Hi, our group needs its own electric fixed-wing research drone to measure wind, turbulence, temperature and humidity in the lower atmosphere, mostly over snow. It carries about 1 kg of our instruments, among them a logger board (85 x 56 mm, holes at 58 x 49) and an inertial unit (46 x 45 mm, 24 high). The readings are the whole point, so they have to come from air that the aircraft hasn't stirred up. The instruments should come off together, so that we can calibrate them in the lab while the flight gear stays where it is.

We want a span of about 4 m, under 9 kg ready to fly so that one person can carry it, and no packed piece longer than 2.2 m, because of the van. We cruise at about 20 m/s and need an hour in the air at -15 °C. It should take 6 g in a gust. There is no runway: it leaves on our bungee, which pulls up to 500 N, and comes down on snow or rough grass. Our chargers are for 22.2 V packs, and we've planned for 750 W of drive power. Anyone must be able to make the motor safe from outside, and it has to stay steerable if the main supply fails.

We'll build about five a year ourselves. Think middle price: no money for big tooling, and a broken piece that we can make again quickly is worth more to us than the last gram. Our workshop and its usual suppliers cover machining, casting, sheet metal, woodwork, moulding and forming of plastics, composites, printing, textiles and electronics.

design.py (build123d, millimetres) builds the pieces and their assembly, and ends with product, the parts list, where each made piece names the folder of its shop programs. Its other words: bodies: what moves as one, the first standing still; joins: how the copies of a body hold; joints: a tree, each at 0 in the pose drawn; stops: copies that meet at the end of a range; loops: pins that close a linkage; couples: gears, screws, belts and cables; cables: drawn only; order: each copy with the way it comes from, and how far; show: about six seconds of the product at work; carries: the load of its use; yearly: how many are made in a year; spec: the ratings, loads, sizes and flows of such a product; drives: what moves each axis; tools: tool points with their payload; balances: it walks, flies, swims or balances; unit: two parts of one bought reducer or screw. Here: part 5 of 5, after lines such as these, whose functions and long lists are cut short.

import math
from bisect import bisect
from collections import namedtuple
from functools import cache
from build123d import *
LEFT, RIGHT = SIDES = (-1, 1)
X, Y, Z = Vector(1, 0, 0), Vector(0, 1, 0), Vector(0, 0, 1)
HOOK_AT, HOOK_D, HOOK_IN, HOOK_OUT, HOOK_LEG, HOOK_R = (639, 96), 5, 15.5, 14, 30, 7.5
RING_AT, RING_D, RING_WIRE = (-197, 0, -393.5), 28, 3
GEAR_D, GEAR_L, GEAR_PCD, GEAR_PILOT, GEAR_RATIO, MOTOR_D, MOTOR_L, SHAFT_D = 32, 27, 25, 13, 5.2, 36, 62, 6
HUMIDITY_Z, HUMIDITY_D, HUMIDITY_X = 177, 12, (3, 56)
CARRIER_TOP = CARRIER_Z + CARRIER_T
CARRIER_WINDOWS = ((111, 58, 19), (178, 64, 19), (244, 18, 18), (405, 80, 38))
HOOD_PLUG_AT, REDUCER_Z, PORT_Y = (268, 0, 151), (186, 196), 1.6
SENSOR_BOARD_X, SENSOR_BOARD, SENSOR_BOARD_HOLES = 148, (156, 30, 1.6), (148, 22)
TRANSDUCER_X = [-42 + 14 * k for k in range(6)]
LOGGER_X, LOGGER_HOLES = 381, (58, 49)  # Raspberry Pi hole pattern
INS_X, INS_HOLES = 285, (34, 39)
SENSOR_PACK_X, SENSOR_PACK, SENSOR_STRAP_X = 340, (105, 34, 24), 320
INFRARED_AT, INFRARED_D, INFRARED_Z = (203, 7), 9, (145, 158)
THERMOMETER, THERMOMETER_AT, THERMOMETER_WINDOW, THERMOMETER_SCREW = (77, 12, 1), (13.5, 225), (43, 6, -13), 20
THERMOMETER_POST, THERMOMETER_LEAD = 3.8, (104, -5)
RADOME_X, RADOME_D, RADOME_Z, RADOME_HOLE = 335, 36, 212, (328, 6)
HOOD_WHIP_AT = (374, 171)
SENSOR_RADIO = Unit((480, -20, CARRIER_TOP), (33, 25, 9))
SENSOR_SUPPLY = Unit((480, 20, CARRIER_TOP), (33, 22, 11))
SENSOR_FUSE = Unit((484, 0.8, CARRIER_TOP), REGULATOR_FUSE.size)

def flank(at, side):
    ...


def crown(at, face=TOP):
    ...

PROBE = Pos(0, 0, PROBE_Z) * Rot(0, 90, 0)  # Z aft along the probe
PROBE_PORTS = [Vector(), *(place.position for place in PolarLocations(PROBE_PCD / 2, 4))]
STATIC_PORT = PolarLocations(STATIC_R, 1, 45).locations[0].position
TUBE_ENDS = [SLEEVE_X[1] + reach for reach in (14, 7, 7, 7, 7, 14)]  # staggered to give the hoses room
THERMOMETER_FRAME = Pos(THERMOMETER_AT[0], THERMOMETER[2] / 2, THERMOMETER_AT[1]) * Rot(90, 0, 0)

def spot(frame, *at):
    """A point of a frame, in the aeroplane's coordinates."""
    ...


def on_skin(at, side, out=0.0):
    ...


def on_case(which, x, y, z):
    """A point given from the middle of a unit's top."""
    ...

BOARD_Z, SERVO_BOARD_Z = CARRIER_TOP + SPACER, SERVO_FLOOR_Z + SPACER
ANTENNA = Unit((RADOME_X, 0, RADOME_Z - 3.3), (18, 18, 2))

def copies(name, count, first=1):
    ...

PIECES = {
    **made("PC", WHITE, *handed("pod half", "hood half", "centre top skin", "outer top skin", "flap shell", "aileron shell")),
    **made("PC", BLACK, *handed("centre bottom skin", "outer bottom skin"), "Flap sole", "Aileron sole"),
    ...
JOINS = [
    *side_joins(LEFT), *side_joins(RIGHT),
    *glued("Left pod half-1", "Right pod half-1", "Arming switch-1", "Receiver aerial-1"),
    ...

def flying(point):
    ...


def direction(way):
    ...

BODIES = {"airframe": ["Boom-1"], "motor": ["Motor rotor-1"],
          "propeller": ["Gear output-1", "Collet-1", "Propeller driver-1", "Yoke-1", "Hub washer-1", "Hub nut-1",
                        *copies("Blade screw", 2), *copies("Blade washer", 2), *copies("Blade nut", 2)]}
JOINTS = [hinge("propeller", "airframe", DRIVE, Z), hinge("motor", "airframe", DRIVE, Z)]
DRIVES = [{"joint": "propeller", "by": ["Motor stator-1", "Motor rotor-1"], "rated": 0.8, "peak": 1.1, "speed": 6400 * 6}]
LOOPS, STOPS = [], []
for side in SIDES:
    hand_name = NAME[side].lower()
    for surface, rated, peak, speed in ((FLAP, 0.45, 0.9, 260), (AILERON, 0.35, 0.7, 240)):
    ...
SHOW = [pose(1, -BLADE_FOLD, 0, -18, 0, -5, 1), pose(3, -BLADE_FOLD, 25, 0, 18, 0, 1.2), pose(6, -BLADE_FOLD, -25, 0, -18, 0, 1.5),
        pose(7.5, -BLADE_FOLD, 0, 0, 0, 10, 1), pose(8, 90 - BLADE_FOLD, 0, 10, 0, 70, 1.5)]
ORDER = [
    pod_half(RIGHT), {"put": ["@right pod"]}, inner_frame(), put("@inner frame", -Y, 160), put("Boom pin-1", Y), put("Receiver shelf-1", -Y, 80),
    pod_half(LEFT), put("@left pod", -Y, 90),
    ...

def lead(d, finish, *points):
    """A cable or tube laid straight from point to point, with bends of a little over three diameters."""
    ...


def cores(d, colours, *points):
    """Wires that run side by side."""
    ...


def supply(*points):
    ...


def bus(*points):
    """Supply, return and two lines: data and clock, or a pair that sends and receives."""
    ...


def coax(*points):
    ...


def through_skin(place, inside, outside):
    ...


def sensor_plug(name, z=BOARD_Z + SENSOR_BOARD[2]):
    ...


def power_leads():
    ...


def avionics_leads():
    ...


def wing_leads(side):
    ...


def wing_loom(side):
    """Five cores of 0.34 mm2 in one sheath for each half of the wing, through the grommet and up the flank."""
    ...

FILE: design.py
def hood_leads():
    header, hole = Vector(LOGGER_X, 24.5, BOARD_Z + 10), crown(THERMOMETER_LEAD).origin
    plug, window = Vector(HOOD_PLUG_AT) + Vector(-12, 0, 3), CARRIER_WINDOWS[2][0]
    usb = Vector(LOGGER_X + 54, 1, BOARD_Z + 13)  # the logger's upper middle USB socket
    leads = cores(1, ("black", "black"), spot(THERMOMETER_FRAME, THERMOMETER[0] / 2 + 20, 0, 0.5), (hole.X, hole.Y, THERMOMETER_AT[1]), (hole.X, hole.Y, 202),
                  (236, -12, 200), (248, -27, 178), (248, -27, 154), plug + (8, -20, 0), plug + (8, -8, 0))
    for k, (port, end, x) in enumerate(zip((*PROBE_PORTS, STATIC_PORT), TUBE_ENDS, TRANSDUCER_X)):
        start, y, x = spot(PROBE, *(port + Z * end)), PORT_Y + 2 * k, SENSOR_BOARD_X + x
        leads += [lead(1.5, "white silicone", start, (max(TUBE_ENDS) + 4, start.Y, start.Z), (84, y, 202), (x - 14, y, 202), (x, PORT_Y, 202), (x, PORT_Y, REDUCER_Z[1] - 4)),
                  lead(4.5, "white silicone", (x, PORT_Y, REDUCER_Z[0] + 4), (x, PORT_Y, BOARD_Z + SENSOR_BOARD[2]))]  # 2.5 bore, on the 3.1 port
    return leads + [
        *bus((HUMIDITY_X[1], 0, HUMIDITY_Z + 3), sensor_plug("humidity", 182), sensor_plug("humidity")),
        *bus((INFRARED_AT[0] + INFRARED_D / 2, INFRARED_AT[1], 155.5), (232, INFRARED_AT[1], 155.5), (246, 20, 154), plug + (8, 20, 0), plug + (8, 8, 0)),
        *cores(1, ("black", "black"), sensor_plug("thermometer"), sensor_plug("thermometer", 184), (window, -5, 184), (window, -4, plug.Z), plug - Y * 4),
        *bus(sensor_plug("infrared"), sensor_plug("infrared", 182), (window, 4, 182), (window, 4, plug.Z), plug + Y * 4),
        *bus(sensor_plug("logger"), sensor_plug("logger", 193), (346, 0, 193), header + (-16, 0, 11), header + (-16, 0, 0)),
        *bus((INS_X + 23, 11, 180), (350, 11, 180), header + (-4, 0, 11), header + (-4, 0, 0)),
        *bus(on_case(SENSOR_RADIO, -16.5, 2, -4), on_case(SENSOR_RADIO, -23, 2, -4), usb + X * 14, usb),
        *coax((INS_X + 23, RADOME_HOLE[1], 184), (*RADOME_HOLE, 184), (*RADOME_HOLE, ANTENNA.at[2])),
        *coax(on_case(SENSOR_RADIO, -16.5, -9, -3), (445, -36, 170), (388, -36, 170), *through_skin(flank(HOOD_WHIP_AT, LEFT), 12, -5)),
        *supply(on_case(SENSOR_SUPPLY, -10, 4, 0), (470, 24, 189), header + (19, 0, 12), header + (19, 0, 0)),
        *supply((SENSOR_PACK_X + SENSOR_PACK[0] / 2, 10, 159), (430, 8, 160), (444, 1, 169), on_case(SENSOR_FUSE, -14, 0, -7)),
        *supply(on_case(SENSOR_FUSE, 8, 0, 0), on_case(SENSOR_FUSE, 8, 0, 11), on_case(SENSOR_SUPPLY, 12, 0, 12), on_case(SENSOR_SUPPLY, 12, 0, 0))]


def bridle():
    ring = Vector(RING_AT)
    hooks = [spot(on_skin(HOOK_AT, side), -HOOK_D / 2, 0, 6) for side in SIDES]
    return [lead(1.5, "grey fabric", hook, ring + (hook - ring).normalized() * (RING_D + RING_WIRE) / 2) for hook in hooks]


product = {
    "name": "Research aeroplane",
    "yearly": 5,
    "pieces": PIECES,
    "bodies": BODIES,
    "joins": JOINS,
    "joints": JOINTS,
    "stops": STOPS,
    "loops": LOOPS,
    "couples": [{"follows": "motor", "drive": "propeller", "ratio": GEAR_RATIO, "between": ["Motor rotor-1", "Gear output-1"], "unit": True}],
    "drives": DRIVES,
    "tools": [{"on": "Sensor carrier-1", "at": flying((INS_X, 0, CARRIER_TOP)), "payload_kg": 1}],
    "balances": True,
    # 22.2 V, 60 A: two flight packs, their plugs, the power module with its loop key, the motor controller, three 2.5 mm2 phase wires with a plug
    #   at each end, the sensorless motor (40 A at most). The controller limits the current and brakes the motor; the arming switch and the throttle
    #   cut stop it, and the loop key isolates it from outside. With the front plug pulled, the phase wires slide aft and let the motor come out.
    # 7.4 V, 10 A: a 5 A fuse and the servo regulator, backed by a 6.6 V pack with its own switch and fused charging socket; each has a diode on the servo board.
    #   There each servo has its own fuse (2.5 A a flap, 2 A the others) ahead of 0.34 mm2 cores and plugs of 3 A or more. The tail servos have leads
    #   of their own; each half of the wing has a loom of two supplies, two signals and a return (3.3 A at stall), the ailerons beyond the joint plugs,
    #   each servo on a plug that draws out through its bay. Each servo holds its driver and its potentiometer.
    # 5 V, 3 A: from the power module to the autopilot, which feeds and reads receiver, telemetry, satellite receiver, airspeed sensor,
    #   altimeter and arming switch, each on one cable, sends its signals to the controller and the servo board, and reads the backup's voltage.
    # 5 V, 2 A: from the servo rail through a 2 A fuse and the standby regulator to the autopilot's second input, so that it steers on the backup alone.
    # 11.1 V to 5 V, 3 A: the sensor pack, its 5 A fuse and plug, and its regulator to the logger, which feeds inertial unit, radio and transducer board;
    #   the board reads the probe's six tubes and the humidity sensor, and through the hood plug the platinum wire and the infrared sensor.
    #   Board, humidity sensor and infrared sensor are on I2C, the radio on USB, and the inertial unit on a serial port, as are the autopilot's
    #   telemetry and satellite receiver: each of these leads has four cores.
    #   At the transducer board the logger's 5 V lead ends in a JST XH plug and the sensors' leads in JST PH plugs, so that they can't be swapped.
    "cables": [*power_leads(), *avionics_leads(), wing_loom(LEFT), wing_loom(RIGHT), *wing_leads(LEFT), *wing_leads(RIGHT), *hood_leads(), *bridle()],
    "order": ORDER,
    "show": SHOW,
    # The bungee's pull, which the aeroplane's inertia and lift take; the bridle is a line with a loop on each hook, drawn to the hooks
    "carries": [{"on": copies("Tow hook", 2), "newtons": 500, "way": direction(Vector(RING_AT) - Vector(HOOK_AT[0], 0, HOOK_AT[1]))}],
    "spec": {"grams": 7100, "size": [None, 4000, None], "volts": 22.2, "watts": 750},
}
